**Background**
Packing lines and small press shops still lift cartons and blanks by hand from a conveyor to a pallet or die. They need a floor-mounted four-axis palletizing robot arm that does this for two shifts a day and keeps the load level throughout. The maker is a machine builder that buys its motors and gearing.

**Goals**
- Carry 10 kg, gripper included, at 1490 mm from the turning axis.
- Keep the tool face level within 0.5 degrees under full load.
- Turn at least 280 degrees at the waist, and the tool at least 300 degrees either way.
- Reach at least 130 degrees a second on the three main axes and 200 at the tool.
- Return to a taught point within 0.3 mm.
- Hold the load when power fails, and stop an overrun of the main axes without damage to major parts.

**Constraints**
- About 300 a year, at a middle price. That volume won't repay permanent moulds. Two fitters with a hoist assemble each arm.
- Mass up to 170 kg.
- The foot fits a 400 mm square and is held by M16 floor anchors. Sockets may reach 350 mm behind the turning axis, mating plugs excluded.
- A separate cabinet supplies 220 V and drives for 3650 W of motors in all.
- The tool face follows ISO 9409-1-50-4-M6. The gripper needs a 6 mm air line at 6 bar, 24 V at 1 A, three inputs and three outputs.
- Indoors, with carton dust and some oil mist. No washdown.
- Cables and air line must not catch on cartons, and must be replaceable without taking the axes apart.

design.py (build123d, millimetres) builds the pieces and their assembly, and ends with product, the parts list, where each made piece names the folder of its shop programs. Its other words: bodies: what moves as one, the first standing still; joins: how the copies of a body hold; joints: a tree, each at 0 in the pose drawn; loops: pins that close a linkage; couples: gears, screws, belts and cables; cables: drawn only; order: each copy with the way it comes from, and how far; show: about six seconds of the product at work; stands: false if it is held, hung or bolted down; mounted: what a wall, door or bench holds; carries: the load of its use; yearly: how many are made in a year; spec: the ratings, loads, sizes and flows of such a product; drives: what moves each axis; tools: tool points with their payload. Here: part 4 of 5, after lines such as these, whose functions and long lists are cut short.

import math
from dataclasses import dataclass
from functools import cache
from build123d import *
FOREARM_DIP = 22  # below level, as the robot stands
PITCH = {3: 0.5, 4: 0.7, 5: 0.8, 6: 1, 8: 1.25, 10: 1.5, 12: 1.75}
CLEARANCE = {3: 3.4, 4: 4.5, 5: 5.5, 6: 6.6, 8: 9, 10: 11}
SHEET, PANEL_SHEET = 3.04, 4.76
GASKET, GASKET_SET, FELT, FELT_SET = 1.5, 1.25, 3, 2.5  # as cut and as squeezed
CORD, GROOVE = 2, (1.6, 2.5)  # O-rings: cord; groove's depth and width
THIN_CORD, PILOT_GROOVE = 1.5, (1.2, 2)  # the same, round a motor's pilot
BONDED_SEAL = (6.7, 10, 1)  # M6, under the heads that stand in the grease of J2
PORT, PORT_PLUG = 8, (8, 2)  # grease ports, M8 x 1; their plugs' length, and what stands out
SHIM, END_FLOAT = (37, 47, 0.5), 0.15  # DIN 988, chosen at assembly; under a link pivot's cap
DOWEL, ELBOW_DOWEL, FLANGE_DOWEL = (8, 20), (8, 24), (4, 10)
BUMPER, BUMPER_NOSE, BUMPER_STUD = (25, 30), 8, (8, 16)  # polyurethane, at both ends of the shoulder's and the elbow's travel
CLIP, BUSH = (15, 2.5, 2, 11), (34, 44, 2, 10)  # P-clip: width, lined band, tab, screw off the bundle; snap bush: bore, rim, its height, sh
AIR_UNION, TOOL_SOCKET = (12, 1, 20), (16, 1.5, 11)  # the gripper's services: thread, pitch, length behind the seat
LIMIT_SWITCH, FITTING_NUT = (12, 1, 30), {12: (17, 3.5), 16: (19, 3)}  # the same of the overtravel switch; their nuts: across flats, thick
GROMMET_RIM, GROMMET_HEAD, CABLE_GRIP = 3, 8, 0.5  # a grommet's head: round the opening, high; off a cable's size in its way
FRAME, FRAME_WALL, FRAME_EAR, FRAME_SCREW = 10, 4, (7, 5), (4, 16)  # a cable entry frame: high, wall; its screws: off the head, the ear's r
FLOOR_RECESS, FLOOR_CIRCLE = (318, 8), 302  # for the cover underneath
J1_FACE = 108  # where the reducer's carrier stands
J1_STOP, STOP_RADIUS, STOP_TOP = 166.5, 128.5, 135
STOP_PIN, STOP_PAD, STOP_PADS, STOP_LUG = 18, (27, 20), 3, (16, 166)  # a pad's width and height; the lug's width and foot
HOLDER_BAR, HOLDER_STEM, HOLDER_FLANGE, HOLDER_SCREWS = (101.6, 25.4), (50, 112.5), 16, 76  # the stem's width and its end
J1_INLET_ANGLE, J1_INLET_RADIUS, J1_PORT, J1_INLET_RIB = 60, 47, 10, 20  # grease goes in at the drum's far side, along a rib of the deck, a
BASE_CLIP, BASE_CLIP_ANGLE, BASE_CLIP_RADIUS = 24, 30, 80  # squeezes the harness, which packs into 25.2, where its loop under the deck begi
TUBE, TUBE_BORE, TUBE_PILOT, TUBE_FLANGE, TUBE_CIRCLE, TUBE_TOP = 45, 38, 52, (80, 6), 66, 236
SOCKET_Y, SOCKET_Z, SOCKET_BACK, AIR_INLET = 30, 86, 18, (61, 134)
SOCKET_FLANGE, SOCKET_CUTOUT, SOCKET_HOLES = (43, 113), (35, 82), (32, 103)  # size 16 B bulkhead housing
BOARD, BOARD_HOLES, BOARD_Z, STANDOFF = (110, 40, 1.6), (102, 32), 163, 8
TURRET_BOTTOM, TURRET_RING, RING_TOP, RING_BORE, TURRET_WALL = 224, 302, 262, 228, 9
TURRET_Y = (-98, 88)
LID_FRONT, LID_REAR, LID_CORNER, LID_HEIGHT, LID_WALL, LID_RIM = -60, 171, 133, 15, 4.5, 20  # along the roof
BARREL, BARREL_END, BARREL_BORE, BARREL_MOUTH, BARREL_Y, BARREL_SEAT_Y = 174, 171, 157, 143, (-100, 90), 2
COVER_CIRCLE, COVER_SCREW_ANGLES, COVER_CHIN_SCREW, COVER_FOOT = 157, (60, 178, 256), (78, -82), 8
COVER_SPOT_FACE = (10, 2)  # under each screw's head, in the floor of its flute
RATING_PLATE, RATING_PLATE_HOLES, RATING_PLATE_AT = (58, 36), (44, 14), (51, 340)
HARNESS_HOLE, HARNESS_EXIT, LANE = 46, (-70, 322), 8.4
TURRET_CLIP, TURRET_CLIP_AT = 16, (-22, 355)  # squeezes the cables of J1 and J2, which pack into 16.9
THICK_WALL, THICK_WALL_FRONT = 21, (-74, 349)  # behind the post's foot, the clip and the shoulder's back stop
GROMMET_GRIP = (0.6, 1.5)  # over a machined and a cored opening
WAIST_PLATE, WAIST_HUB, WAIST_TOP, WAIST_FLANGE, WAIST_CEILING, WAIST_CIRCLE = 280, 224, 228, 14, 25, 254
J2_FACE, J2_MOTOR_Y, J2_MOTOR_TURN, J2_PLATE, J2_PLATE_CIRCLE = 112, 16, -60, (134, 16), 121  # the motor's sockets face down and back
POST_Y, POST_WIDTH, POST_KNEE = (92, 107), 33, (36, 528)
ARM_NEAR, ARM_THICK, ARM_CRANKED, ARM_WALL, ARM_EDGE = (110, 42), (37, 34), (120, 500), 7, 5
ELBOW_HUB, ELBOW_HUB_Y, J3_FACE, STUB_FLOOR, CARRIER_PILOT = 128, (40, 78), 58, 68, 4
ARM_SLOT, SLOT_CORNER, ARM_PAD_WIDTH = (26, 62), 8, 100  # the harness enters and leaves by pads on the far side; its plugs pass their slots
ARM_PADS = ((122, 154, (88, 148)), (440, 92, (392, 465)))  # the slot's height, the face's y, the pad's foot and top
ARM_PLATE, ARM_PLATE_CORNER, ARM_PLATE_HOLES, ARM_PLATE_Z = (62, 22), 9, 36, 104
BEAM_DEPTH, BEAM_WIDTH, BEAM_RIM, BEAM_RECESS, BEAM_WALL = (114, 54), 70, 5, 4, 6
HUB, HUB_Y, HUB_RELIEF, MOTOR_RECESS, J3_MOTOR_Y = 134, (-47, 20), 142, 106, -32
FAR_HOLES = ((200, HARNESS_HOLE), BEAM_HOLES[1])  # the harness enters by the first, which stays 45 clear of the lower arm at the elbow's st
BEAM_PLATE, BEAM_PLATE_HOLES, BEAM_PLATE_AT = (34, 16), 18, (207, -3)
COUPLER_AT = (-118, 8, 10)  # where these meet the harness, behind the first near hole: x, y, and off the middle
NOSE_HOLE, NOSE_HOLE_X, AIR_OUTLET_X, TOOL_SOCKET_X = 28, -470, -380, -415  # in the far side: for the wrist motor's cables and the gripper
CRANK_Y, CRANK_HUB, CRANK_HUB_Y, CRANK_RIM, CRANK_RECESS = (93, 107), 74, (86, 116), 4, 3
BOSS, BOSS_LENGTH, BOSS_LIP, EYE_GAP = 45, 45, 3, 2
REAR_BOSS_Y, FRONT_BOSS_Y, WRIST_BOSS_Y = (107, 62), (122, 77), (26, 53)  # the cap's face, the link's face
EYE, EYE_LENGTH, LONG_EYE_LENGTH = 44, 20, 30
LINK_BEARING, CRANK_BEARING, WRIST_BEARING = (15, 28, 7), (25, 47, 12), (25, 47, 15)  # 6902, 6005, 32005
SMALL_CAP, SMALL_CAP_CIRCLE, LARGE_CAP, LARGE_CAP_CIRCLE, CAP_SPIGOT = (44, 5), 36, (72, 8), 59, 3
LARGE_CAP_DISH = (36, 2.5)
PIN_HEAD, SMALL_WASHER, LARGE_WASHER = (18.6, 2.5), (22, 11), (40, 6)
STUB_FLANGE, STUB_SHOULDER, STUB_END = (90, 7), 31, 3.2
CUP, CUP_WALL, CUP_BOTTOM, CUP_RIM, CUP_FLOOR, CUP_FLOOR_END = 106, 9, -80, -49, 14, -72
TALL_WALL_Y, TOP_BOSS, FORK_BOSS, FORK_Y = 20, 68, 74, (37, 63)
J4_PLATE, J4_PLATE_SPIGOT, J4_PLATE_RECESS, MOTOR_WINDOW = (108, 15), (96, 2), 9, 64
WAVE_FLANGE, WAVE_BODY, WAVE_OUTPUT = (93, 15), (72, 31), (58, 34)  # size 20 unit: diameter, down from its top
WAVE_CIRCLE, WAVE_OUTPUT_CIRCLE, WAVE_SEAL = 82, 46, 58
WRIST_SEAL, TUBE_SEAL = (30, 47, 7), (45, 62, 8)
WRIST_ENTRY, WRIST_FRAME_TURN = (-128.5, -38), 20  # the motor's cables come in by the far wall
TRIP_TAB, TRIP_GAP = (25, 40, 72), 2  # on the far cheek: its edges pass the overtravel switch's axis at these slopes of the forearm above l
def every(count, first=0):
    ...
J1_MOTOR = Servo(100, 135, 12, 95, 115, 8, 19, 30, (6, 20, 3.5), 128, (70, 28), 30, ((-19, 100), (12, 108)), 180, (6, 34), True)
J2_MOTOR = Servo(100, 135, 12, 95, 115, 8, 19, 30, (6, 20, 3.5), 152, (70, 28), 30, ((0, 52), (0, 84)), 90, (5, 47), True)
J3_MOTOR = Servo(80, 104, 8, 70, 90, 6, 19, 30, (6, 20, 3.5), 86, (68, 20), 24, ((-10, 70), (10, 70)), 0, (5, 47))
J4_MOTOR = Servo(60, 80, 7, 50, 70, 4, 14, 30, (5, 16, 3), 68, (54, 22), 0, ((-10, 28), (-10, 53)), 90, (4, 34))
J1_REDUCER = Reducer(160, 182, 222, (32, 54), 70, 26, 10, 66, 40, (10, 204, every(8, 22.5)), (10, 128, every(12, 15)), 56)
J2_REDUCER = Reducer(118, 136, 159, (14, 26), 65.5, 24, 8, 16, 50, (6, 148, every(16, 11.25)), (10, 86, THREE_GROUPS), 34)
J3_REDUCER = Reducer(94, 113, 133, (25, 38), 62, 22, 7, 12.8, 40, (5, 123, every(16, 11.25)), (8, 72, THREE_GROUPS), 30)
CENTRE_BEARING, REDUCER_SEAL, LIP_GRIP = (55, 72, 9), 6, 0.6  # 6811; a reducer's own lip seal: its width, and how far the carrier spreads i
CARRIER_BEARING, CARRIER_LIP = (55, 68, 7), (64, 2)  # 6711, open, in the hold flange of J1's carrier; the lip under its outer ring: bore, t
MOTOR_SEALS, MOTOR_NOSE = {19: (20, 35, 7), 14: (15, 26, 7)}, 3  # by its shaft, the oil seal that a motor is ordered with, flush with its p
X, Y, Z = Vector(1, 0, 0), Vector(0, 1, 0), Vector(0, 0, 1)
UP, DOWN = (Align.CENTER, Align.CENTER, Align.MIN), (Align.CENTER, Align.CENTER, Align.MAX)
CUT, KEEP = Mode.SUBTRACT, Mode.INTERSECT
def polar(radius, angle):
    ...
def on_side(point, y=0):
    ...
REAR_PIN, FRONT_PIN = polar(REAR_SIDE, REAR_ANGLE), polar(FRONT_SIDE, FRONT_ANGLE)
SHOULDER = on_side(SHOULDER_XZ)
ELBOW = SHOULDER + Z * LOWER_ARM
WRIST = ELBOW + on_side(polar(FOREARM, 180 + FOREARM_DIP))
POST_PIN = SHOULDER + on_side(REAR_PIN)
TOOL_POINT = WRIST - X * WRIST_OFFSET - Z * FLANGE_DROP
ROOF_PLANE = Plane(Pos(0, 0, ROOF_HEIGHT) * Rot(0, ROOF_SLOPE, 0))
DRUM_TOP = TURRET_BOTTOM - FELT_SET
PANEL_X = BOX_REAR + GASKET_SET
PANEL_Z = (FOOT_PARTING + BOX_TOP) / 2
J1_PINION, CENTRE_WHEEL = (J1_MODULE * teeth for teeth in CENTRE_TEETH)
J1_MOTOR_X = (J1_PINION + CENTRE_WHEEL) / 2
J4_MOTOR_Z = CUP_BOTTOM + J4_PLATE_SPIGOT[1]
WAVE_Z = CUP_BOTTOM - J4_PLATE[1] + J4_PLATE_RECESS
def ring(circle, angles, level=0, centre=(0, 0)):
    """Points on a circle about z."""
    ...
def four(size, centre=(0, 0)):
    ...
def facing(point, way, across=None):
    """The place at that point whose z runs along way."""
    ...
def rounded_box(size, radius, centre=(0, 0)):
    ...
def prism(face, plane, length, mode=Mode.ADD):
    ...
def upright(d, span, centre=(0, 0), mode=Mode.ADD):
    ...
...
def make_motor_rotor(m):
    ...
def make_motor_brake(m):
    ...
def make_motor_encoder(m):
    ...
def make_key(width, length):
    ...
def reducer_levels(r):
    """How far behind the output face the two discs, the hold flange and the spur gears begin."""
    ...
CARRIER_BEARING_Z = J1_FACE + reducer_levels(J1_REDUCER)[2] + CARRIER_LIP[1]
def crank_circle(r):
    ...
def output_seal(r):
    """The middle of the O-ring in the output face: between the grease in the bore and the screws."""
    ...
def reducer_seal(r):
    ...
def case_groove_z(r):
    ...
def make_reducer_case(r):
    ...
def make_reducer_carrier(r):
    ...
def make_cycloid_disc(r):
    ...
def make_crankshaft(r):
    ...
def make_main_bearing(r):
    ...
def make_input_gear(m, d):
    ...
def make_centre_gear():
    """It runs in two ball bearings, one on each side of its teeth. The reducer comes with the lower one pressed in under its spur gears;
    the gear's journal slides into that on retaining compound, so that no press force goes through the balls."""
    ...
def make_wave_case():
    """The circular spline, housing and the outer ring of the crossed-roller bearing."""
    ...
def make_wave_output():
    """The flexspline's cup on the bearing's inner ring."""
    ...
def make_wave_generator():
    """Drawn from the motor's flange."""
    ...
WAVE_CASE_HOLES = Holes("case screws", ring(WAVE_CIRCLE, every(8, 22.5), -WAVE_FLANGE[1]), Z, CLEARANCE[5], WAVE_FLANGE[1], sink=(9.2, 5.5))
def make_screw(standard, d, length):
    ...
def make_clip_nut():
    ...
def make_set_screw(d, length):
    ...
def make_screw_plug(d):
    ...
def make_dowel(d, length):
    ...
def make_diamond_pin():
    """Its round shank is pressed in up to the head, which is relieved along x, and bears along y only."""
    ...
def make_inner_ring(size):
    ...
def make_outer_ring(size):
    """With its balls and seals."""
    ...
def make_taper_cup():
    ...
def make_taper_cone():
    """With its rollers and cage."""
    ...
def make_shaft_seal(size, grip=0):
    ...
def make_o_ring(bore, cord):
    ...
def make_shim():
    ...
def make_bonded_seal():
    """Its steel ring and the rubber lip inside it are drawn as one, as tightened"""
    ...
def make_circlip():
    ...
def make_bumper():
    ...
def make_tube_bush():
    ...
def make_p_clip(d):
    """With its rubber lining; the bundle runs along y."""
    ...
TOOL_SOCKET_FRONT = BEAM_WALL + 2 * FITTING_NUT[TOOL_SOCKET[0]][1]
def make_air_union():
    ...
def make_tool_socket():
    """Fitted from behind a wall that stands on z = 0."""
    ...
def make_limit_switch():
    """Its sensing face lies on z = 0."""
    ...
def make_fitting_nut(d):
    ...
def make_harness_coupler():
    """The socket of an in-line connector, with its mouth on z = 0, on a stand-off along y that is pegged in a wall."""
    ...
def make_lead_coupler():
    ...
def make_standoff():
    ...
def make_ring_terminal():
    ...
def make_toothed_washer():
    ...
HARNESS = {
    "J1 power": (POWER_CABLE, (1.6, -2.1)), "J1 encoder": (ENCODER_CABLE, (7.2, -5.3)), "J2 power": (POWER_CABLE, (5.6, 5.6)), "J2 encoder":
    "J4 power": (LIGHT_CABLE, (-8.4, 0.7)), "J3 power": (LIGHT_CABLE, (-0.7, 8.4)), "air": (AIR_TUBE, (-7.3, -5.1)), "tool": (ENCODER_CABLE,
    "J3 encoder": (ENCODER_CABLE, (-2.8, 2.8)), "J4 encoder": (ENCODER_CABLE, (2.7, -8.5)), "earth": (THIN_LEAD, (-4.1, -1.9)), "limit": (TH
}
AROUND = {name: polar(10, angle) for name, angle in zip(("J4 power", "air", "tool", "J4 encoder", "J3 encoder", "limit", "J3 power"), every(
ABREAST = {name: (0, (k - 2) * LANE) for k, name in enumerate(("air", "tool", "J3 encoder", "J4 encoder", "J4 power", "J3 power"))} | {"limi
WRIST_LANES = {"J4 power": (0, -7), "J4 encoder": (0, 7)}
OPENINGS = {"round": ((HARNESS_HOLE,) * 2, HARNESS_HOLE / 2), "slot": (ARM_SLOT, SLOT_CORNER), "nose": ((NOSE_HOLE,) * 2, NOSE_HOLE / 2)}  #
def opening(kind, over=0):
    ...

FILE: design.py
def grommet(kind, wall, grip, lanes):
    """Fills an opening in a wall that lies under z = 0; its frame squeezes its head onto the cables in its lanes."""
    with BuildPart() as rubber:
        for over, length in ((grip, -wall), (2 * GROMMET_RIM, GROMMET_HEAD)):
            prism(opening(kind, over), Plane.XY, length)
        chamfer(rubber.edges().group_by(Axis.Z)[0] + rubber.edges().group_by(Axis.Z)[-1], 1)
        for name, lane in lanes.items():
            upright(HARNESS[name][0] - CABLE_GRIP, (-wall, GROMMET_HEAD), lane, CUT)
    return rubber.part


@cache
def make_cable_frame(kind):
    """Screwed to the wall, with its ears along y; its lip keeps the grommet in."""
    ears = [point[::-1] for point in frame_ears(OPENINGS[kind][0][1])]
    with BuildPart() as frame:  # its two halves, and the screws that draw them together, are one piece here
        prism(opening(kind, 2 * (GROMMET_RIM + FRAME_WALL)), Plane.XY, FRAME)
        prism(rounded_box((2 * FRAME_EAR[1], 2 * (ears[1][1] + FRAME_EAR[1])), FRAME_EAR[1]), Plane.XY, FRAME)
        prism(opening(kind, 2 * GROMMET_RIM - CABLE_GRIP), Plane.XY, GROMMET_HEAD - CABLE_GRIP, CUT)
        prism(opening(kind), Plane.XY, FRAME, CUT)
        for ear in ears:
            upright(CLEARANCE[FRAME_SCREW[0]], (0, FRAME), ear, CUT)
    return frame.part


def make_harness_grommet():
    return grommet("round", TURRET_WALL, GROMMET_GRIP[0], AROUND | {"earth": (0, 0)})


def make_arm_grommet():
    return grommet("slot", ARM_WALL / 2, GROMMET_GRIP[1], ABREAST)


def make_forearm_grommet():
    return grommet("round", BEAM_WALL, GROMMET_GRIP[1], AROUND)


def make_nose_grommet():
    return grommet("nose", BEAM_WALL, GROMMET_GRIP[0], WRIST_LANES)


@cache
def make_panel_socket():
    """A bulkhead housing with its insert and the pegs for the hood's levers."""
    with BuildPart() as socket:  # the contacts of both inserts are drawn alike
        prism(rounded_box(SOCKET_FLANGE, 4), Plane.XY, 4)
        prism(rounded_box((SOCKET_FLANGE[0], SOCKET_CUTOUT[1] + 11), 4), Plane.XY, 28)
        prism(rounded_box(SOCKET_CUTOUT, 2), Plane.XY.offset(12), 16, CUT)
        prism(rounded_box((SOCKET_CUTOUT[0] - 1, SOCKET_CUTOUT[1] - 4), 2), Plane.XY.offset(-SOCKET_BACK), SOCKET_BACK + 24)
        with Locations(Plane.XY.offset(24)), GridLocations(7, 7, 4, 10):
            Cylinder(1.4, 8, align=DOWN, mode=CUT)
        with Locations(*[facing(Vector(0, y, 18), X) for y in (-28, 28)]):
            Cylinder(2.5, SOCKET_FLANGE[0] + 8)
        for point in four(SOCKET_HOLES):
            upright(CLEARANCE[4], (0, 4), point, CUT)
    return socket.part


# ================================================================ where the pieces stand
AT_SHOULDER, AT_ELBOW, AT_WRIST = Pos(SHOULDER), Pos(ELBOW), Pos(WRIST)
ON_FOREARM = AT_ELBOW * Rot(0, -FOREARM_DIP, 0)
ON_UPPER_LINK = AT_ELBOW * Pos(on_side(FRONT_PIN)) * Rot(0, -FOREARM_DIP, 0)
AT_COVER, AT_LID = AT_SHOULDER * Pos(0, -GASKET_SET, 0), Location(ROOF_PLANE.offset(GASKET_SET))
AT_PANEL = facing(Vector(PANEL_X, 0, PANEL_Z), X)
AT_BOARD = AT_PANEL * facing(Vector(0, BOARD_Z - PANEL_Z, -STANDOFF), -Z, -X)
AT_FLOOR_COVER = Pos(0, 0, FLOOR_RECESS[1] - GASKET_SET - SHEET)
EARTHS = [AT_PANEL * facing(EARTH_TAP.points[0] - Z * PANEL_SHEET, -Z), facing(BASE_EARTH_TAP.points[0], X, -Y), AT_SHOULDER * facing(ARM_EARTH_TAP.points[0], Y, Z)]
AT_RATING_PLATE = facing(on_side(RATING_PLATE_AT, TURRET_Y[0]), -Y)
AT_ARM_PLATE = AT_SHOULDER * facing(Vector(0, ARM_PLATE_Y, ARM_PLATE_Z), -Y)
AT_FOREARM_PLATE = ON_FOREARM * facing(Vector(-BEAM_PLATE_AT[0], -PANEL_Y, BEAM_PLATE_AT[1]), -Y)
AT_J1_REDUCER, AT_J1_MOTOR = facing(Z * J1_FACE, -Z), facing(Vector(J1_MOTOR_X, 0, WAIST_TOP), -Z, -X)
AT_CARRIER_BEARING, AT_CENTRE_BEARING = Pos(0, 0, CARRIER_BEARING_Z), Pos(0, 0, CENTRE_BEARING_Z)
AT_J2_REDUCER, AT_J2_MOTOR = AT_SHOULDER * facing(Y * J2_FACE, Y, -X), AT_SHOULDER * facing(Y * J2_MOTOR_Y, Y, on_side(polar(1, J2_MOTOR_TURN)))
AT_J3_CARRIER, AT_J3_CASE, AT_J3_MOTOR = AT_ELBOW * facing(Y * J3_FACE, Y), ON_FOREARM * facing(Y * J3_FACE, Y), ON_FOREARM * facing(Y * J3_MOTOR_Y, Y, -X)
AT_J4_MOTOR, AT_WAVE = AT_WRIST * facing(Vector(*J4_XY, J4_MOTOR_Z), -Z), AT_WRIST * Pos(*J4_XY, WAVE_Z)
AT_J4_PLATE, AT_FLANGE, AT_TUBE = AT_WRIST * Pos(*J4_XY, CUP_BOTTOM - J4_PLATE[1]), Pos(TOOL_POINT), Pos(0, 0, TUBE_Z)
AT_STUB = AT_ELBOW * facing(Y * STUB_FLOOR, Y)
SOCKETS = [AT_PANEL * Pos(*centre, PANEL_SHEET) for centre in SOCKET_CENTRES]
STANDOFFS = [AT_PANEL * facing(p - Z * PANEL_SHEET, -Z) for p in STANDOFF_TAPS.points]
AT_HARNESS_GROMMET = facing(on_side(HARNESS_EXIT, TURRET_Y[1]), Y, SHOULDER - on_side(HARNESS_EXIT))
AT_FOREARM_GROMMET = ON_FOREARM * facing(Vector(-FAR_HOLES[0][0], PANEL_Y, 0), Y, -X)
ARM_GROMMETS = [AT_SHOULDER * facing(Vector(0, y, z), Y, Z) for z, y, _ in ARM_PADS]
NOSE_GROMMETS = [ON_FOREARM * facing(Vector(NOSE_HOLE_X, PANEL_Y, 0), Y, -X), AT_WRIST * facing(on_side(WRIST_ENTRY, CUP / 2), Y, -X)]

FRAMES = {  # the opening, and for each frame the place of its screws' holes
    "Harness frame": ("round", [(Location(), TURRET_FRAME_TAPS), (ON_FOREARM, FOREARM_FRAME_TAPS[0])]),
    "Arm frame": ("slot", [(AT_SHOULDER, taps) for taps in ARM_FRAME_TAPS]),
    "Nose frame": ("nose", [(ON_FOREARM, FOREARM_FRAME_TAPS[1]), (AT_WRIST, WRIST_FRAME_TAPS)]),
}
TUBE_BUSHES = [facing(Z * TUBE_Z, -Z), Pos(0, 0, TUBE_TOP)]
AT_BASE_CLIP = facing(BASE_CLIP_TAP.points[0], -Z, Vector(polar(-1, BASE_CLIP_ANGLE)))
AT_TURRET_CLIP = facing(TURRET_CLIP_HOLE.points[0] - Y * THICK_WALL, -Y, -X)
AIR_UNIONS, AT_TOOL_SOCKET = [AT_PANEL * AIR_INLET_TAP.seats()[0], ON_FOREARM * AIR_OUTLET_TAP.seats()[0]], ON_FOREARM * TOOL_SOCKET_HOLE.seats(-BEAM_WALL)[0]
AT_LIMIT_SWITCH = ON_FOREARM * LIMIT_SWITCH_HOLE.seats(FORK_Y[0] - TRIP_GAP - PANEL_Y)[0]
SWITCH_NUTS = [ON_FOREARM * LIMIT_SWITCH_HOLE.seats(level)[0] for level in (-BEAM_WALL - FITTING_NUT[LIMIT_SWITCH[0]][1], 0)]
COUPLERS = {name: ON_FOREARM * facing(Vector(*COUPLER_AT[:2], side_of * COUPLER_AT[2]), X, -Z) for name, side_of in (("J3 power", -1), ("J3 encoder", 1))}
BUMPERS = [at * tap.seats()[0] for at, taps in ((AT_SHOULDER, (SHOULDER_BUMPER_TAP, FORWARD_BUMPER_TAP)), (ON_FOREARM, ELBOW_BUMPER_TAPS)) for tap in taps]
GASKET_SINK = Pos(0, 0, (GASKET_SET - GASKET) / 2)
MOTORS = {"J1": (J1_MOTOR, AT_J1_MOTOR), "J2": (J2_MOTOR, AT_J2_MOTOR), "J3": (J3_MOTOR, AT_J3_MOTOR), "J4": (J4_MOTOR, AT_J4_MOTOR)}
REDUCERS = {"J1": (J1_REDUCER, AT_J1_REDUCER), "J2": (J2_REDUCER, AT_J2_REDUCER), "J3": (J3_REDUCER, AT_J3_CARRIER)}

# The four link pivots, each from its cap's face toward the link: post, crank's rear, crank's front, wrist bracket.
PIVOTS = [facing(POST_PIN + Y * REAR_BOSS_Y[0], -Y), facing(ELBOW + on_side(REAR_PIN, REAR_BOSS_Y[0]), -Y),
          facing(ELBOW + on_side(FRONT_PIN, FRONT_BOSS_Y[0]), -Y), facing(WRIST + on_side(FRONT_PIN, WRIST_BOSS_Y[0]), Y)]
PIVOT_BOSSES, PIVOT_EYES = (BOSS_LENGTH,) * 3 + (WRIST_BOSS,), (EYE_LENGTH, EYE_LENGTH, LONG_EYE_LENGTH, EYE_LENGTH)
PIVOT_WASHERS = ((SMALL_WASHER, SMALL_WASHER_DISH),) * 2 + ((LARGE_WASHER, LARGE_WASHER_DISH),) * 2
LINK_BEARINGS = [at * Pos(0, 0, z) for at, length in zip(PIVOTS, PIVOT_BOSSES) for z in (CAP_SPIGOT, length - BOSS_LIP - LINK_BEARING[2])]
PINS = [at * Pos(0, 0, CAP_SPIGOT - PIN_HEAD[1]) for at in PIVOTS]
SPACERS = [at * Pos(0, 0, CAP_SPIGOT + LINK_BEARING[2]) for at in PIVOTS]
EYE_SPACERS = [at * Pos(0, 0, length - BOSS_LIP) for at, length in zip(PIVOTS, PIVOT_BOSSES)]
WASHERS = [at * facing(Z * (length + EYE_GAP + eye + size[1]), -Z) for at, length, eye, (size, _) in zip(PIVOTS, PIVOT_BOSSES, PIVOT_EYES, PIVOT_WASHERS)]
SMALL_CAPS = [at * Pos(0, 0, -SMALL_CAP[1]) for at in PIVOTS]
CHEEKS = [facing(WRIST + way * FORK_Y[1], -way) for way in (-Y, Y)]  # from each cap's face inward
LARGE_CAPS = [at * Pos(0, 0, -LARGE_CAP[1]) for at in (*CHEEKS, facing(ELBOW + Y * CRANK_HUB_Y[1], -Y))]
CRANK_BEARINGS = [AT_STUB * Pos(0, 0, STUB_SEAT + k * CRANK_BEARING[2]) for k in range(2)]
# Each reducer's grease goes in on one side of its discs and comes out on the other: J1 in at the base and out at 1 or 2, J2 in at 3 and out at 9, J3 in at 5 and out at 4
GREASE_PORTS = [*J1_GREASE.seats(), AT_SHOULDER * J2_GREASE.seats()[0], ON_FOREARM * J3_OUTLET[0].seats()[0], AT_SHOULDER * J3_INLET[0].seats()[0],
                *(at * facing(Z * LARGE_CAP_DISH[1], -Z) for at in LARGE_CAPS), *J2_OUTLET[0].seats()]
AT_BASE_PORT = J1_INLET[0].seats()[0]
BONDED_SEALS = J2_PLATE_TAPS.seats(J2_PLATE[1])
DOWELS = [seat for holes in (POST_DOWELS, WAIST_DOWEL) for seat in holes.seats(-DOWEL[1] / 2)]
# The pilots centre the carriers of J1 and J2, and these pins only clock them: each is pressed in with its relief toward the axis
DIAMOND_PINS = [at * facing(holes.points[0], -holes.way, outward) for at, holes, outward in ((Location(), BASE_DOWEL, X), (AT_SHOULDER, J2_DOWEL, Z))]
AT_ELBOW_DOWEL = AT_SHOULDER * J3_DOWEL.seats(J3_FACE - STUB_FLOOR - STUB_FLANGE[1])[0]
AT_FLANGE_DOWEL = AT_FLANGE * FLANGE_DOWEL_HOLE.seats(-FLANGE_DOWEL[1] / 2)[0]
O_RINGS = {  # bore, cord, place
    "Tube O-ring": (TUBE_PILOT - 3.5, CORD, AT_TUBE * Pos(0, 0, TUBE_GROOVE_Z + GROOVE[1] / 2)),
    "J1 case O-ring": (J1_REDUCER.body - 3.5, CORD, AT_J1_REDUCER * Pos(0, 0, case_groove_z(J1_REDUCER) + GROOVE[1] / 2)),
    "J2 plate O-ring": (J2_PLATE[0] - 3.5, CORD, AT_J2_MOTOR * Pos(0, 0, J2_PLATE_GROOVE_Z + GROOVE[1] / 2)),
    "J2 case O-ring": (J2_REDUCER.body - 3.5, CORD, AT_J2_REDUCER * Pos(0, 0, case_groove_z(J2_REDUCER) + GROOVE[1] / 2)),
    "J3 case O-ring": (J3_REDUCER.body - 3.5, CORD, AT_J3_CASE * Pos(0, 0, case_groove_z(J3_REDUCER) + GROOVE[1] / 2)),
    "J4 case O-ring": (WAVE_SEAL - CORD, CORD, AT_WAVE * Pos(0, 0, -GROOVE[0] / 2)),
    **{f"{axis} output O-ring": (output_seal(r) - CORD, CORD, at * Pos(0, 0, -GROOVE[0] / 2)) for axis, (r, at) in REDUCERS.items()},
    **{f"{axis} motor O-ring": (m.pilot, THIN_CORD, at * Pos(0, 0, PILOT_GROOVE[0] / 2)) for axis, (m, at) in MOTORS.items()},
}


def on(places, holes, under=0):
    return [at * seat for at in (places if isinstance(places, list) else [places]) for seat in holes.seats(under)]


def over(place, points, height):
    return [place * Pos(*p, height) for p in points]


def shaft_end(axis):
    motor, at = MOTORS[axis]
    return [at * Pos(0, 0, motor.end_screw[1])]


HERE, CAP, BUTTON = Location(), "ISO4762", "ISO7380"
# Cap screws are class 12.9. Every screw but the three for earth is set with a medium thread locker, which seals the through holes too;
# it is not listed as a join
SCREWS = {  # standard, thread, length, where the heads bear
    "Base screw": (CAP, 10, 40, on(HERE, BASE_SCREW_HOLES)),
    "Tube screw": (CAP, 5, 16, on(AT_TUBE, TUBE_HOLES)),
    "Floor screw": (BUTTON, 5, 12, on(HERE, FLOOR_TAPS, GASKET_SET + SHEET)),
    "Panel screw": (BUTTON, 5, 12, over(AT_PANEL, PANEL_SCREWS, PANEL_SHEET)),
    "Socket screw": (CAP, 4, 8, on(AT_PANEL, SOCKET_TAPS, 4)),
    "Board screw": (BUTTON, 3, 6, over(AT_BOARD, four(BOARD_HOLES), BOARD[2])),
    "Earth screw": (CAP, 5, 6, [EARTHS[0] * Pos(0, 0, 1.4)]),
    "Base earth screw": (CAP, 5, 10, [EARTHS[1] * Pos(0, 0, 1.4)]),
    "Arm earth screw": (CAP, 5, 10, [EARTHS[2] * Pos(0, 0, 1.4)]),
    "Base clip screw": (CAP, 6, 12, on(HERE, BASE_CLIP_TAP, CLIP[2])),
    "Turret clip screw": (CAP, 6, 30, on(HERE, TURRET_CLIP_HOLE)),
    "Frame screw": (CAP, *FRAME_SCREW, [seat for _, places in FRAMES.values() for at, taps in places for seat in on(at, taps, FRAME)]),
    "Holder screw": (CAP, 10, 35, on(HERE, HOLDER_TAPS, HOLDER_FLANGE)),
    "J1 case screw": (CAP, 10, 40, on(HERE, J1_CASE_TAPS, J1_REDUCER.flange_at[1] - J1_REDUCER.flange_at[0])),
    "Turret screw": (CAP, 10, 30, on(HERE, TURRET_TAPS, WAIST_FLANGE)),
    "J1 motor screw": (CAP, 8, 25, on(HERE, J1_MOTOR_TAPS, J1_MOTOR.flange)),
    "J2 motor screw": (CAP, 8, 20, on(AT_J2_MOTOR, J2_MOTOR_TAPS, J2_MOTOR.flange)),
    "J2 plate screw": (CAP, 6, 25, on(HERE, J2_PLATE_TAPS, J2_PLATE[1] + BONDED_SEAL[2])),  # set to 6 N m, on bonded seals
    "J2 case screw": (CAP, 6, 25, on(HERE, J2_CASE_TAPS, J2_REDUCER.flange_at[1] - J2_REDUCER.flange_at[0])),
    "J2 output screw": (CAP, 10, 30, on(AT_SHOULDER, J2_OUTPUT_HOLES)),
    "Post screw": (CAP, 10, 30, on(HERE, POST_TAPS, POST_Y[1] - POST_Y[0])),
    "Cover screw": (CAP, 5, 16, on(HERE, COVER_TAPS, COVER_FOOT - COVER_SPOT_FACE[1] + GASKET_SET)),
    "Lid screw": (CAP, 5, 16, over(AT_LID, LID_SCREWS, LID_HEIGHT - LID_WELL[1])),
    "Rating plate screw": (BUTTON, 3, 8, over(AT_RATING_PLATE, RATING_SCREWS, SHEET)),
    "Arm plate screw": (BUTTON, 3, 8, over(AT_ARM_PLATE, ARM_PLATE_SCREWS, SHEET)),
    "Forearm plate screw": (BUTTON, 3, 8, over(AT_FOREARM_PLATE, BEAM_PLATE_SCREWS, SHEET)),
    "J3 motor screw": (CAP, 6, 20, on(ON_FOREARM, J3_MOTOR_TAPS, J3_MOTOR.flange)),
    "J3 case screw": (CAP, 5, 25, on(ON_FOREARM, J3_CASE_TAPS, J3_REDUCER.flange_at[1] - J3_REDUCER.flange_at[0])),
    "J3 output screw": (CAP, 8, 35, on(AT_SHOULDER, J3_OUTPUT_HOLES, STUB_FLANGE[1])),
    "J4 motor screw": (CAP, 4, 14, on(AT_J4_PLATE, J4_MOTOR_TAPS, J4_MOTOR.flange)),
    "J4 case screw": (CAP, 5, 25, on(AT_WAVE, WAVE_CASE_HOLES)),
    "Flange screw": (CAP, 5, 20, on(AT_FLANGE, FLANGE_HOLES)),
    "Gear screw": (CAP, 6, 16, shaft_end("J1")),
    "Sun screw": (CAP, 5, 30, shaft_end("J2") + shaft_end("J3")),
    "Wave generator screw": (CAP, 4, 14, shaft_end("J4")),
    "Pin screw": (CAP, 8, 16, [at * facing(Z * dish[1], -Z) for at, (_, dish) in zip(WASHERS, PIVOT_WASHERS)]),  # set to 20 N m: 14 kN, or 65 MPa on the cast eye
    "Small cap screw": (CAP, 3, 10, on(SMALL_CAPS, SMALL_CAP_HOLES)),
    "Large cap screw": (CAP, 5, 12, on(LARGE_CAPS, LARGE_CAP_HOLES)),
}
SET_SCREW = (8, 16)


def screws(name):
    *size, places = SCREWS[name]
    return [at * make_screw(*size) for at in places]


def o_ring(name):
    *size, at = O_RINGS[name]
    return at * make_o_ring(*size)


def discs(axis):
    r, at = REDUCERS[axis]
    return [at * Pos(0, 0, -z) * make_cycloid_disc(r) for z in reducer_levels(r)[:2]]


def crankshaft_places(axis):
    r, at = REDUCERS[axis]
    return [at * Pos(p) for p in ring(crank_circle(r), every(3, 90))]


def main_bearings(axis):
    r, at = REDUCERS[axis]
    return [at * Pos(0, 0, z) * make_main_bearing(r) for z in (-r.plate, -reducer_levels(r)[2] - r.disc + 1.05)]


def output_lip_seal(axis):
    r, at = REDUCERS[axis]
    return at * facing(Z * -9.5, -Z) * make_shaft_seal(reducer_seal(r), LIP_GRIP)


def motor_seal(axis):
    motor, at = MOTORS[axis]
    return at * seal_place(motor) * make_shaft_seal(MOTOR_SEALS[motor.shaft], LIP_GRIP)


def frames(name):
    kind, places = FRAMES[name]
    return [at * facing((a + b) / 2, Y, (b - a).cross(Y)) * make_cable_frame(kind) for at, taps in places for a, b in [taps.points]]


def plug_place(axis, encoder):
    motor, at = MOTORS[axis]
    return at * motor_plug_places(motor)[encoder]


if __name__ == "__main__":
    assembly = Compound(children=[
        HERE * make_base(),  # Base-1
        AT_TUBE * make_cable_tube(),  # Cable tube-1
        *[at * make_tube_bush() for at in TUBE_BUSHES],  # Tube bush
        AT_BASE_CLIP * make_p_clip(BASE_CLIP),  # Base clip-1
        HERE * make_stop_holder(),  # Stop holder-1
        Pos(STOP_RADIUS, 0, STOP_TOP - HOLDER_BAR[1]) * make_stop_pin(),  # Stop pin-1
        *[Pos(0, 0, STOP_TOP + k * STOP_PAD[1]) * make_stop_buffer() for k in range(STOP_PADS)],  # Stop buffer
        Pos(0, 0, DRUM_TOP) * make_dust_seal(),  # Dust seal-1
        AT_FLOOR_COVER * Pos(0, 0, SHEET) * GASKET_SINK * make_floor_gasket(),  # Floor gasket-1
        AT_FLOOR_COVER * make_floor_cover(),  # Floor cover-1
        AT_PANEL * Pos(0, 0, -GASKET_SET) * GASKET_SINK * make_panel_gasket(),  # Panel gasket-1
        AT_PANEL * make_connector_panel(),  # Connector panel-1
        SOCKETS[0] * make_panel_socket(),  # Power socket-1
        SOCKETS[1] * make_panel_socket(),  # Encoder socket-1
        *[at * make_air_union() for at in AIR_UNIONS],  # Air union
        AT_TOOL_SOCKET * make_tool_socket(),  # Tool socket-1
        AT_TOOL_SOCKET * Pos(0, 0, BEAM_WALL) * make_fitting_nut(TOOL_SOCKET[0]),  # Socket nut-1
        AT_LIMIT_SWITCH * make_limit_switch(),  # Overtravel switch-1
        *[at * make_fitting_nut(LIMIT_SWITCH[0]) for at in SWITCH_NUTS],  # Switch nut
        *[at * make_harness_coupler() for at in COUPLERS.values()],  # Harness coupler
        *[at * make_lead_coupler() for at in COUPLERS.values()],  # Lead coupler
        *[at * make_standoff() for at in STANDOFFS],  # Stand-off
        AT_BOARD * make_battery_board(),  # Battery board-1
        *[at * make_toothed_washer() for at in EARTHS],  # Toothed washer
        *[at * Pos(0, 0, 0.6) * make_ring_terminal() for at in EARTHS],  # Earth terminal
        AT_J1_REDUCER * make_reducer_carrier(J1_REDUCER),  # J1 reducer carrier-1
        AT_J1_REDUCER * make_reducer_case(J1_REDUCER),  # J1 reducer case-1
        *discs("J1"),  # J1 cycloid disc
        *[at * make_crankshaft(J1_REDUCER) for at in crankshaft_places("J1")],  # J1 crankshaft
        *main_bearings("J1"),  # J1 main bearing
        output_lip_seal("J1"),  # J1 reducer seal-1
        AT_CARRIER_BEARING * make_inner_ring(CARRIER_BEARING),  # Carrier bearing inner ring-1
        AT_CARRIER_BEARING * make_outer_ring(CARRIER_BEARING),  # Carrier bearing outer ring-1
        AT_J1_REDUCER * make_centre_gear(),  # J1 centre gear-1
        AT_J1_MOTOR * make_input_gear(J1_MOTOR, J1_PINION),  # J1 input gear-1
        AT_J1_MOTOR * make_motor_housing(J1_MOTOR),  # J1 motor housing-1
        AT_J1_MOTOR * make_motor_stator(J1_MOTOR),  # J1 motor stator-1
        AT_J1_MOTOR * make_motor_rotor(J1_MOTOR),  # J1 motor rotor-1
        AT_J1_MOTOR * make_motor_brake(J1_MOTOR),  # J1 motor brake-1
        AT_J1_MOTOR * make_motor_encoder(J1_MOTOR),  # J1 motor encoder-1
        motor_seal("J1"),  # J1 motor seal-1
        HERE * make_waist_plate(),  # Waist plate-1
        facing(Z * SEAL_TOP, -Z) * make_shaft_seal(TUBE_SEAL),  # Tube seal-1
        AT_CENTRE_BEARING * make_inner_ring(CENTRE_BEARING),  # Centre bearing inner ring-1
        AT_CENTRE_BEARING * make_outer_ring(CENTRE_BEARING),  # Centre bearing outer ring-1
        HERE * make_turret(),  # Turret-1
        AT_TURRET_CLIP * make_p_clip(TURRET_CLIP),  # Turret clip-1
        AT_TURRET_CLIP * Pos(0, 0, CLIP[2]) * make_clip_nut(),  # Clip nut-1
        AT_HARNESS_GROMMET * make_harness_grommet(),  # Harness grommet-1
        *[at * make_arm_grommet() for at in ARM_GROMMETS],  # Arm grommet

        AT_FOREARM_GROMMET * make_forearm_grommet(),  # Forearm grommet-1
        *[at * make_nose_grommet() for at in NOSE_GROMMETS],  # Nose grommet
        *frames("Harness frame"),  # Harness frame
        *frames("Arm frame"),  # Arm frame
        *frames("Nose frame"),  # Nose frame
        Location(ROOF_PLANE) * GASKET_SINK * make_lid_gasket(),  # Lid gasket-1
        AT_LID * make_turret_lid(),  # Turret lid-1
        AT_SHOULDER * facing(Y * BARREL_Y[0], -Y) * GASKET_SINK * make_cover_gasket(),  # Cover gasket-1
        AT_COVER * make_shoulder_cover(),  # Shoulder cover-1
        AT_RATING_PLATE * make_rating_plate(),  # Rating plate-1
        HERE * make_rear_post(),  # Rear post-1
        *[at * make_dowel(*DOWEL) for at in DOWELS],  # Dowel
        *[at * make_diamond_pin() for at in DIAMOND_PINS],  # Diamond pin
        AT_ELBOW_DOWEL * make_dowel(*ELBOW_DOWEL),  # Elbow dowel-1
        AT_FLANGE_DOWEL * make_dowel(*FLANGE_DOWEL),  # Flange dowel-1
        *[at * make_bumper() for at in BUMPERS],  # Bumper
        AT_J2_REDUCER * make_reducer_carrier(J2_REDUCER),  # J2 reducer carrier-1
        AT_J2_REDUCER * make_reducer_case(J2_REDUCER),  # J2 reducer case-1
        *discs("J2"),  # J2 cycloid disc
        *[at * make_crankshaft(J2_REDUCER) for at in crankshaft_places("J2")],  # J2 crankshaft
        *main_bearings("J2"),  # J2 main bearing
        output_lip_seal("J2"),  # J2 reducer seal-1
        AT_J2_MOTOR * make_input_gear(J2_MOTOR, J2_REDUCER.sun),  # J2 input gear-1
        AT_J2_MOTOR * make_j2_motor_plate(),  # J2 motor plate-1
        *[at * make_bonded_seal() for at in BONDED_SEALS],  # Bonded seal
        AT_J2_MOTOR * make_motor_housing(J2_MOTOR),  # J2 motor housing-1
        AT_J2_MOTOR * make_motor_stator(J2_MOTOR),  # J2 motor stator-1
        AT_J2_MOTOR * make_motor_rotor(J2_MOTOR),  # J2 motor rotor-1
        AT_J2_MOTOR * make_motor_brake(J2_MOTOR),  # J2 motor brake-1
        AT_J2_MOTOR * make_motor_encoder(J2_MOTOR),  # J2 motor encoder-1
        motor_seal("J2"),  # J2 motor seal-1
        AT_SHOULDER * make_lower_arm(),  # Lower arm-1
        AT_ARM_PLATE * make_arm_plate(),  # Arm plate-1
        AT_J3_CARRIER * make_reducer_carrier(J3_REDUCER),  # J3 reducer carrier-1
        AT_J3_CASE * make_reducer_case(J3_REDUCER),  # J3 reducer case-1
        *discs("J3"),  # J3 cycloid disc
        *[at * make_crankshaft(J3_REDUCER) for at in crankshaft_places("J3")],  # J3 crankshaft
        *main_bearings("J3"),  # J3 main bearing
        output_lip_seal("J3"),  # J3 reducer seal-1
        AT_J3_MOTOR * make_input_gear(J3_MOTOR, J3_REDUCER.sun),  # J3 input gear-1
        AT_J3_MOTOR * make_motor_housing(J3_MOTOR),  # J3 motor housing-1
        AT_J3_MOTOR * make_motor_stator(J3_MOTOR),  # J3 motor stator-1
        AT_J3_MOTOR * make_motor_rotor(J3_MOTOR),  # J3 motor rotor-1
        AT_J3_MOTOR * make_motor_brake(J3_MOTOR),  # J3 motor brake-1
        AT_J3_MOTOR * make_motor_encoder(J3_MOTOR),  # J3 motor encoder-1
        motor_seal("J3"),  # J3 motor seal-1
        ON_FOREARM * make_forearm(),  # Forearm-1
        AT_FOREARM_PLATE * make_forearm_plate(),  # Forearm plate-1
        AT_STUB * make_crank_stub(),  # Crank stub-1
        *[at * make_inner_ring(CRANK_BEARING) for at in CRANK_BEARINGS],  # Crank bearing inner ring
        *[at * make_outer_ring(CRANK_BEARING) for at in CRANK_BEARINGS],  # Crank bearing outer ring
        AT_STUB * Pos(0, 0, STUB_CLIP + 0.05) * make_circlip(),  # Circlip-1
        AT_ELBOW * make_bell_crank(),  # Bell crank-1
        Pos(POST_PIN) * make_rear_link(),  # Rear link-1
        ON_UPPER_LINK * make_upper_link(),  # Upper link-1
        *[at * make_rear_pin() for at in PINS[:2]],  # Rear pin
        PINS[2] * make_front_pin(),  # Front pin-1
        PINS[3] * make_wrist_pin(),  # Wrist pin-1
        *[at * make_inner_ring(LINK_BEARING) for at in LINK_BEARINGS],  # Link bearing inner ring
        *[at * make_outer_ring(LINK_BEARING) for at in LINK_BEARINGS],  # Link bearing outer ring
        *[at * make_long_spacer() for at in SPACERS[:3]],  # Long spacer
        SPACERS[3] * make_short_spacer(),  # Short spacer-1
        *[at * make_eye_spacer() for at in EYE_SPACERS],  # Eye spacer
        *[at * make_small_washer() for at in WASHERS[:2]],  # Small washer
        *[at * make_large_washer() for at in WASHERS[2:]],  # Large washer
        *[at * make_small_cap() for at in SMALL_CAPS],  # Small cap
        *[at * make_large_cap() for at in LARGE_CAPS],  # Large cap
        *[at * Pos(0, 0, LARGE_CAP_END) * make_shim() for at in LARGE_CAPS],  # Shim
        AT_WRIST * make_wrist_bracket(),  # Wrist bracket-1
        CHEEKS[0] * Pos(0, 0, CAP_SPIGOT) * make_wrist_shaft(),  # Wrist shaft-1
        ON_FOREARM * facing(on_side(NOSE_XZ) - X * (WRIST_BEARING[0] / 2 + SET_SCREW[1]), -X) * make_set_screw(*SET_SCREW),  # Set screw-1
        *[at * Pos(0, 0, CAP_SPIGOT) * make_taper_cup() for at in CHEEKS],  # Wrist bearing cup
        *[at * Pos(0, 0, CAP_SPIGOT) * make_taper_cone() for at in CHEEKS],  # Wrist bearing cone
        *[at * Pos(0, 0, CAP_SPIGOT + WRIST_BEARING[2]) * make_seal_sleeve() for at in CHEEKS],  # Seal sleeve
        *[at * facing(Z * (FORK_Y[1] - FORK_Y[0] - 0.5), -Z) * make_shaft_seal(WRIST_SEAL) for at in CHEEKS],  # Wrist seal
        AT_J4_PLATE * make_j4_motor_plate(),  # J4 motor plate-1
        AT_J4_MOTOR * make_motor_housing(J4_MOTOR),  # J4 motor housing-1
        AT_J4_MOTOR * make_motor_stator(J4_MOTOR),  # J4 motor stator-1
        AT_J4_MOTOR * make_motor_rotor(J4_MOTOR),  # J4 motor rotor-1
        AT_J4_MOTOR * make_motor_encoder(J4_MOTOR),  # J4 motor encoder-1
        motor_seal("J4"),  # J4 motor seal-1
        AT_J4_MOTOR * make_wave_generator(),  # J4 wave generator-1
        AT_WAVE * make_wave_case(),  # J4 reducer case-1
        AT_WAVE * make_wave_output(),  # J4 flexspline-1
        AT_FLANGE * make_tool_flange(),  # Tool flange-1
        *[at * key_place(m) * make_key(*m.key[:2]) for m, at in list(MOTORS.values())[:3]],  # Gear key
        AT_J4_MOTOR * key_place(J4_MOTOR) * make_key(*J4_MOTOR.key[:2]),  # Wave generator key-1
        *[plug_place(axis, 0) * make_round_plug() for axis in ("J1", "J2")],  # Large power plug
        *[plug_place(axis, 0) * make_motor_plug() for axis in ("J3", "J4")],  # Power plug
        *[plug_place(axis, 1) * make_motor_plug() for axis in MOTORS],  # Encoder plug
        *[at * Pos(0, 0, PORT_PLUG[1]) * make_screw_plug(PORT) for at in GREASE_PORTS],  # Grease plug
        AT_BASE_PORT * Pos(0, 0, PORT_PLUG[1]) * make_screw_plug(J1_PORT),  # Base grease plug-1
        o_ring("Tube O-ring"),  # Tube O-ring-1
        o_ring("J1 case O-ring"),  # J1 case O-ring-1
        o_ring("J2 plate O-ring"),  # J2 plate O-ring-1
        o_ring("J2 case O-ring"),  # J2 case O-ring-1
        o_ring("J3 case O-ring"),  # J3 case O-ring-1
        o_ring("J1 output O-ring"),  # J1 output O-ring-1
        o_ring("J2 output O-ring"),  # J2 output O-ring-1
        o_ring("J3 output O-ring"),  # J3 output O-ring-1
        o_ring("J4 case O-ring"),  # J4 case O-ring-1
        o_ring("J1 motor O-ring"),  # J1 motor O-ring-1
        o_ring("J2 motor O-ring"),  # J2 motor O-ring-1
        o_ring("J3 motor O-ring"),  # J3 motor O-ring-1
        o_ring("J4 motor O-ring"),  # J4 motor O-ring-1
        *screws("Base screw"),  # Base screw
        *screws("Tube screw"),  # Tube screw
        *screws("Floor screw"),  # Floor screw
        *screws("Panel screw"),  # Panel screw
        *screws("Socket screw"),  # Socket screw
        *screws("Board screw"),  # Board screw
        *screws("Earth screw"),  # Earth screw
        *screws("Base earth screw"),  # Base earth screw
        *screws("Arm earth screw"),  # Arm earth screw
        *screws("Base clip screw"),  # Base clip screw
        *screws("Turret clip screw"),  # Turret clip screw
        *screws("Frame screw"),  # Frame screw
        *screws("Holder screw"),  # Holder screw
        *screws("J1 case screw"),  # J1 case screw
        *screws("Turret screw"),  # Turret screw
        *screws("J1 motor screw"),  # J1 motor screw
        *screws("J2 motor screw"),  # J2 motor screw
        *screws("J2 plate screw"),  # J2 plate screw
        *screws("J2 case screw"),  # J2 case screw
        *screws("J2 output screw"),  # J2 output screw
        *screws("Post screw"),  # Post screw
        *screws("Cover screw"),  # Cover screw
        *screws("Lid screw"),  # Lid screw
        *screws("Rating plate screw"),  # Rating plate screw
        *screws("Arm plate screw"),  # Arm plate screw
        *screws("Forearm plate screw"),  # Forearm plate screw
        *screws("J3 motor screw"),  # J3 motor screw
        *screws("J3 case screw"),  # J3 case screw
        *screws("J3 output screw"),  # J3 output screw
        *screws("J4 motor screw"),  # J4 motor screw
        *screws("J4 case screw"),  # J4 case screw
        *screws("Flange screw"),  # Flange screw
        *screws("Gear screw"),  # Gear screw
        *screws("Sun screw"),  # Sun screw
        *screws("Wave generator screw"),  # Wave generator screw
        *screws("Pin screw"),  # Pin screw
        *screws("Small cap screw"),  # Small cap screw
        *screws("Large cap screw"),  # Large cap screw
    ])


# ================================================================ the product
YEARLY, PAYLOAD = 300, 10
ORANGE, BLACK, BLACKENED = "#ff9620 paint", "black paint", "blackened steel"
# The foundry ages the aluminium castings to T6 and relieves the iron ones before they are cut; neither is listed as a step
IRON, ALLOY, BAR, PIN_STEEL, PLATE_ALLOY = "ductile iron", "aluminium A356", "steel C45", "alloy steel 42CrMo4", "aluminium 6061-T6"
MADE = {  # material, finish
    **dict.fromkeys(("Base", "Turret", "Rear post", "Lower arm"), (IRON, ORANGE)),
    **dict.fromkeys(("Shoulder cover", "Turret lid", "Forearm", "Bell crank", "Rear link", "Upper link", "Wrist bracket"), (ALLOY, ORANGE)),
    **dict.fromkeys(("Connector panel", "Floor cover", "Rating plate", "Arm plate", "Forearm plate"), ("steel DC01", ORANGE)),
    **dict.fromkeys(("Tool flange", "Small cap", "Large cap", "Small washer", "Large washer", "J2 motor plate", "Long spacer", "Short spacer", "Eye spacer"), (BAR, BLACKENED)),
    **dict.fromkeys(("Crank stub", "Wrist shaft", "Rear pin", "Front pin", "Wrist pin", "Seal sleeve", "Cable tube"), (PIN_STEEL, "steel")),
    **dict.fromkeys(("Panel gasket", "Floor gasket", "Lid gasket", "Cover gasket"), ("rubber NBR", "black rubber")),
    "Stop pin": (BAR, BLACKENED), "Stop holder": (BAR, BLACKENED), "Stop buffer": ("rubber", "#c8a030 rubber"),
    "Dust seal": ("felt", "dark grey felt"), "Waist plate": (IRON, "cast iron"), "J4 motor plate": (PLATE_ALLOY, ORANGE), "Battery board": ("FR4", "green plastic"),
}
SERVO_NAMES = {
    "J1": "AC servo motor 1 kW, 3.18 N m at 3000 rpm, 5000 rpm at most, 220 V 5.5 A, 100 mm frame, short keyed shaft with oil seal, 24 V spring brake, PTC thermal protector, 17-bit multi-turn absolute encoder",
    "J2": "AC servo motor 1.5 kW, 4.77 N m at 3000 rpm, 5000 rpm at most, 220 V 8.2 A, 100 mm frame, short keyed shaft with oil seal, 24 V spring brake, PTC thermal protector, 17-bit multi-turn absolute encoder",
    "J3": "AC servo motor 750 W, 2.39 N m at 3000 rpm, 5000 rpm at most, 220 V 4.2 A, 80 mm frame, short keyed shaft with oil seal, 24 V spring brake, PTC thermal protector, 17-bit multi-turn absolute encoder",
    "J4": "AC servo motor 400 W, 1.27 N m at 3000 rpm, 5000 rpm at most, 220 V 2.6 A, 60 mm frame, keyed shaft with oil seal, PTC thermal protector, 17-bit multi-turn absolute encoder",
}
SERVO_GRAMS = {"J1": (1400, 1600, 1000, 40, 8, 800), "J2": (1600, 2150, 1350, 40, 8, 800), "J3": (950, 850, 620, 40, 8, 480), "J4": (450, 400, 280, 20, 5)}
SERVO_PARTS = (("housing", "aluminium", BLACK), ("stator", "copper", "copper"), ("rotor", "steel", "steel"), ("encoder", "plastic", "green plastic"),
               ("seal", "rubber", "black rubber"), ("brake", "steel", BLACKENED))
REDUCER_NAMES = {
    "J1": "hollow two-stage cycloidal reducer RV-50C with centre gear and pinion, 121.3:1, 490 N m, tilt 1760 N m, with its output seal and a 6711 in its carrier for the centre gear",
    "J2": "two-stage cycloidal reducer RV-42N with input gear, 126:1, 412 N m, tilt 1660 N m, with its output seal",
    "J3": "two-stage cycloidal reducer RV-25N with input gear, 126:1, 245 N m, tilt 784 N m, with its output seal",
    "J4": "strain wave reducer unit, size 20, 80:1, 34 N m, with crossed-roller output bearing",
}
REDUCER_GRAMS = {"J1": (5155, 4350, 1100, 160, 200, 260, 45), "J2": (2550, 2150, 500, 110, 120, 190, 30), "J3": (1600, 1300, 270, 60, 80, 185, 20)}
REDUCER_PARTS = ("reducer case", "reducer carrier", "cycloid disc", "crankshaft", "main bearing", "input gear", "reducer seal")


def unit(name, grams, material="steel", finish="steel", threads=()):
    return {"bought": name, "material": material, "finish": finish, "grams": grams, **({"threads": list(threads)} if threads else {})}


def thread(d, point, z0, z1, male=False, pitch=0):
    return {"male": male, "d": d, "pitch": pitch or PITCH[d], "from": [point.X, point.Y, z0], "to": [point.X, point.Y, z1]}


PIECES = {name: {"folder": name.lower().replace(" ", "_"), "material": material, "finish": finish} for name, (material, finish) in MADE.items()}
for axis, (motor, _) in MOTORS.items():
    for (part, material, finish), grams in zip(SERVO_PARTS, SERVO_GRAMS[axis]):
        PIECES[f"{axis} motor {part}"] = unit(SERVO_NAMES[axis], grams, material, finish)
    PIECES[f"{axis} motor rotor"]["threads"] = [thread(motor.end_screw[0], Vector(), motor.shaft_length, motor.shaft_length - 14)]
for axis, (reducer, _) in REDUCERS.items():
    for part, grams in zip(REDUCER_PARTS, REDUCER_GRAMS[axis]):
        PIECES[f"{axis} {part}"] = unit(REDUCER_NAMES[axis], grams)
    PIECES[f"{axis} reducer carrier"]["threads"] = [thread(reducer.output_screws[0], p, 0, 3 - reducer.plate) for p in ring(*reducer.output_screws[1:])]
    PIECES[f"{axis} reducer seal"].update(material="rubber", finish="black rubber")
PIECES.update({name: {"bought": f"{standard} M{d}x{length}", "finish": BLACKENED} for name, (standard, d, length, _) in SCREWS.items()})
for name in ("J2 case screw", "J3 reducer case"):  # they show, and are sprayed with the castings
    PIECES[name]["finish"] = ORANGE
PIECES["J2 reducer case"]["finish"] = BLACKENED
PIECES.update({name: {"bought": f"ORING {bore:g}x{cord:g}"} for name, (bore, cord, _) in O_RINGS.items()})
PIECES.update({
    "J1 centre gear": unit(REDUCER_NAMES["J1"], 1600),
    **{f"Carrier bearing {part} ring": unit(REDUCER_NAMES["J1"], grams) for part, grams in (("inner", 20), ("outer", 30))},
    "J4 reducer case": unit(REDUCER_NAMES["J4"], 620, finish="#b8641a paint"),
    "J4 flexspline": unit(REDUCER_NAMES["J4"], 240, threads=[thread(5, p, -WAVE_OUTPUT[1], 9 - WAVE_OUTPUT[1]) for p in FLANGE_HOLES.points]),
    "J4 wave generator": unit(REDUCER_NAMES["J4"], 140),
    "Bumper": unit("polyurethane bumper {} x {} with a steel stud M{} x {}, 95 Shore A".format(*BUMPER, *BUMPER_STUD), 26, "TPU", "#f09020 plastic", [thread(BUMPER_STUD[0], Vector(), 0, -BUMPER_STUD[1], True)]),
    "Bonded seal": unit("bonded seal M6, {} x {} x {}, steel ring with a nitrile lip".format(*BONDED_SEAL), 0.3, finish="zinc steel"),
    "Shim": unit("shim ring {} x {} x {}, steel, DIN 988".format(*SHIM), 2.5),
    **{name: {"bought": "ISO2338 {}x{}".format(*size)} for name, size in (("Dowel", DOWEL), ("Elbow dowel", ELBOW_DOWEL), ("Flange dowel", FLANGE_DOWEL))},
    "Diamond pin": unit("diamond locating pin DIN 6321-C-8x10, head g6, shank 6 n6, hardened steel", 3.7),
    "Clip nut": {"bought": "ISO4032 M6", "finish": "zinc steel"},
    **{name: unit(f"cable clamp (P-clip) DIN 3016, {d} x {CLIP[0]}, steel with a rubber lining", grams, finish="zinc steel") for name, d, grams in (("Base clip", BASE_CLIP, 14), ("Turret clip", TURRET_CLIP, 10))},
    "Tube bush": unit(f"split cable bush for a {TUBE_BORE} mm hole, bore {BUSH[0]}, polyamide", 4, "PA6", "black plastic"),
    "Air union": unit("push-in bulkhead union for 6 mm air tube, M12 x 1, nickel-plated brass, 10 bar", 20, "brass", "nickel", [thread(AIR_UNION[0], Vector(), 0, 6 - AIR_UNION[2], True, AIR_UNION[1])]),
    "Tool socket": unit("M12 panel socket for rear mounting, A-coded, 8 poles, 2 A 30 V, IP67, thread M16 x 1.5", 20, "brass", "nickel", [thread(TOOL_SOCKET[0], Vector(), 0, TOOL_SOCKET_FRONT, True, TOOL_SOCKET[1])]),
    "Overtravel switch": unit("inductive proximity switch M12 x 1, flush, 4 mm on all metals, 24 V 100 mA, normally closed, IP67, with its cable", 18, "brass", "nickel",
                              [thread(LIMIT_SWITCH[0], Vector(), 0, 4 - LIMIT_SWITCH[2], True, LIMIT_SWITCH[1])]),
    **{name: unit(f"thin nut M{d} x {pitch:g}, {FITTING_NUT[d][0]} across flats, nickel-plated brass", 3, "brass", "nickel", [thread(d, Vector(), 0, FITTING_NUT[d][1], False, pitch)])
       for name, (d, pitch, _) in (("Socket nut", TOOL_SOCKET), ("Switch nut", LIMIT_SWITCH))},
    "Harness coupler": unit("keyed, latching in-line socket on a push-in mount, 8 poles, 13 A 600 V", 7, "PA6", "black plastic"),
    "Lead coupler": unit("keyed, latching in-line plug, 8 poles, 13 A 600 V", 4, "PA6", "black plastic"),
    **{name: unit("split cable entry frame for an opening of {} x {}, with strain relief to EN 62444, polyamide".format(*OPENINGS[FRAMES[name][0]][0]), grams, "PA6-GF30", "black plastic")
       for name, grams in (("Harness frame", 13), ("Arm frame", 14), ("Nose frame", 9))},
    "Set screw": {"bought": "ISO4026 M{}x{}".format(*SET_SCREW), "finish": BLACKENED},
    "Power socket": unit("heavy-duty bulkhead socket, size 16 B, keyed, modular: 6 poles of 40 A and 6 of 16 A at 500 V, 17 of 10 A, and earth", 260, "aluminium", "grey paint"),
    "Encoder socket": unit("heavy-duty bulkhead socket, size 16 B, keyed, 40 poles and screen, 10 A 250 V", 210, "aluminium", "grey paint"),
    "Large power plug": unit("keyed straight M23 servo power plug, 8 poles: U, V, W and earth of 30 A 630 V, brake and PTC, IP67", 100, "zinc", "nickel"),
    "Power plug": unit("keyed servo power plug, 8 poles: U, V, W, earth, brake and PTC, 15 A 250 V, IP67", 14, "plastic", "black plastic"),
    "Encoder plug": unit("keyed servo encoder plug, 7 poles: 5 V, data, battery and screen, IP67", 12, "plastic", "black plastic"),
    "Earth terminal": unit("crimp ring terminal M5, 2.5 mm2", 1.5, "copper", "tin"),
    "Toothed washer": unit("toothed lock washer DIN 6798 A 5.3", 0.3, "spring steel", "zinc steel"),
    "Harness grommet": unit("split cable entry grommet 46 mm, eight ways 4 to 7 mm, EPDM", 34, "rubber", "black rubber"),
    "Arm grommet": unit("split oval cable grommet {} x {}, eight ways 4 to 7 mm, EPDM".format(*ARM_SLOT), 24, "rubber", "black rubber"),
    "Forearm grommet": unit("split cable entry grommet 46 mm, seven ways 4 to 7 mm, EPDM", 29, "rubber", "black rubber"),
    "Nose grommet": unit(f"split cable entry grommet {NOSE_HOLE} mm, two ways 6 to 7 mm, EPDM", 12, "rubber", "black rubber"),
    "Stand-off": unit("male-female hexagon standoff M3 x 8 + 4, 5.5 across flats, brass", 1.6, "brass", "brass", [thread(3, Vector(), 0, -4, True), thread(3, Vector(), STANDOFF, STANDOFF - 6)]),
    **{name: unit(f"taper plug DIN 906 M{d} x 1, steel, hexagon socket {d // 2}, precoated with sealant", grams, finish=BLACKENED, threads=[thread(d, Vector(), 0, -PORT_PLUG[0], True, 1)])
       for name, d, grams in (("Grease plug", PORT, 2.6), ("Base grease plug", J1_PORT, 4))},
    "Gear key": unit("parallel key DIN6885 A 6 x 6 x 20, steel C45", 5.3),
    "Wave generator key": unit("parallel key DIN6885 A 5 x 5 x 16, steel C45", 2.9),
    "Circlip": unit("shaft circlip DIN 471 25 x 1.2, groove 23.9 x 1.3", 1.9, "spring steel", BLACKENED) | {"flexible": True},
    **{f"Centre bearing {part} ring": unit("deep groove ball bearing 6811-2RS, 55 x 72 x 9", grams) for part, grams in (("inner", 32), ("outer", 51))},
    "Tube seal": unit("rotary shaft seal 45 x 62 x 8, type A, nbr", 25, "rubber", "black rubber"),
    "Wrist seal": unit("rotary shaft seal 30 x 47 x 7, type A, nbr", 15, "rubber", "black rubber"),
    "Wrist bearing cup": unit("taper roller bearing 32005, 25 x 47 x 15", 36),
    "Wrist bearing cone": unit("taper roller bearing 32005, 25 x 47 x 15", 74),
    **{f"{name} bearing {part} ring": {"bought": f"BEARING {number}"} for name, number in (("Crank", 6005), ("Link", 6902)) for part in ("inner", "outer")},
})


def copies(*names):
    """Copies' names: a kind of screw gives all its copies, and (name, first, last) a run of them."""
    runs = [name if isinstance(name, tuple) else (name, 1, len(SCREWS[name][3]) if name in SCREWS else 1) for name in names]
    return [f"{name}-{k}" for name, *span in runs for k in range(span[0], span[-1] + 1)]


def motor_frame(axis):
    return copies(*(f"{axis} motor {part}" for part, *_ in SERVO_PARTS[:len(SERVO_GRAMS[axis])] if part != "rotor"))


def motor_plugs(axis):
    k = int(axis[1])
    return copies(("Large power plug", k) if MOTORS[axis][0].round_socket else ("Power plug", k - 2), ("Encoder plug", k))


def reducer_core(axis):
    return copies(f"{axis} reducer carrier", (f"{axis} cycloid disc", 1, 2), (f"{axis} crankshaft", 1, 3), (f"{axis} main bearing", 1, 2))


GEAR_SCREWS = {"J1": ("Gear screw", 1, 1), "J2": ("Sun screw", 1, 1), "J3": ("Sun screw", 2, 2)}
PIVOT_PINS = ("Rear pin-1", "Rear pin-2", "Front pin-1", "Wrist pin-1")
PIVOT_SPACERS = ("Long spacer-1", "Long spacer-2", "Long spacer-3", "Short spacer-1")
PIVOT_WASHER_NAMES = ("Small washer-1", "Small washer-2", "Large washer-1", "Large washer-2")
PIVOT_OWNERS = ("Rear post-1", "Bell crank-1", "Bell crank-1", "Wrist bracket-1")


def in_boss(k):
    return copies(("Link bearing outer ring", 2 * k - 1, 2 * k), ("Small cap", k), ("Small cap screw", 4 * k - 3, 4 * k))


def on_link(k):
    return [PIVOT_PINS[k - 1], PIVOT_SPACERS[k - 1], PIVOT_WASHER_NAMES[k - 1], *copies(("Link bearing inner ring", 2 * k - 1, 2 * k), ("Eye spacer", k), ("Pin screw", k))]


BODIES = {
    "base": ["Base-1"],
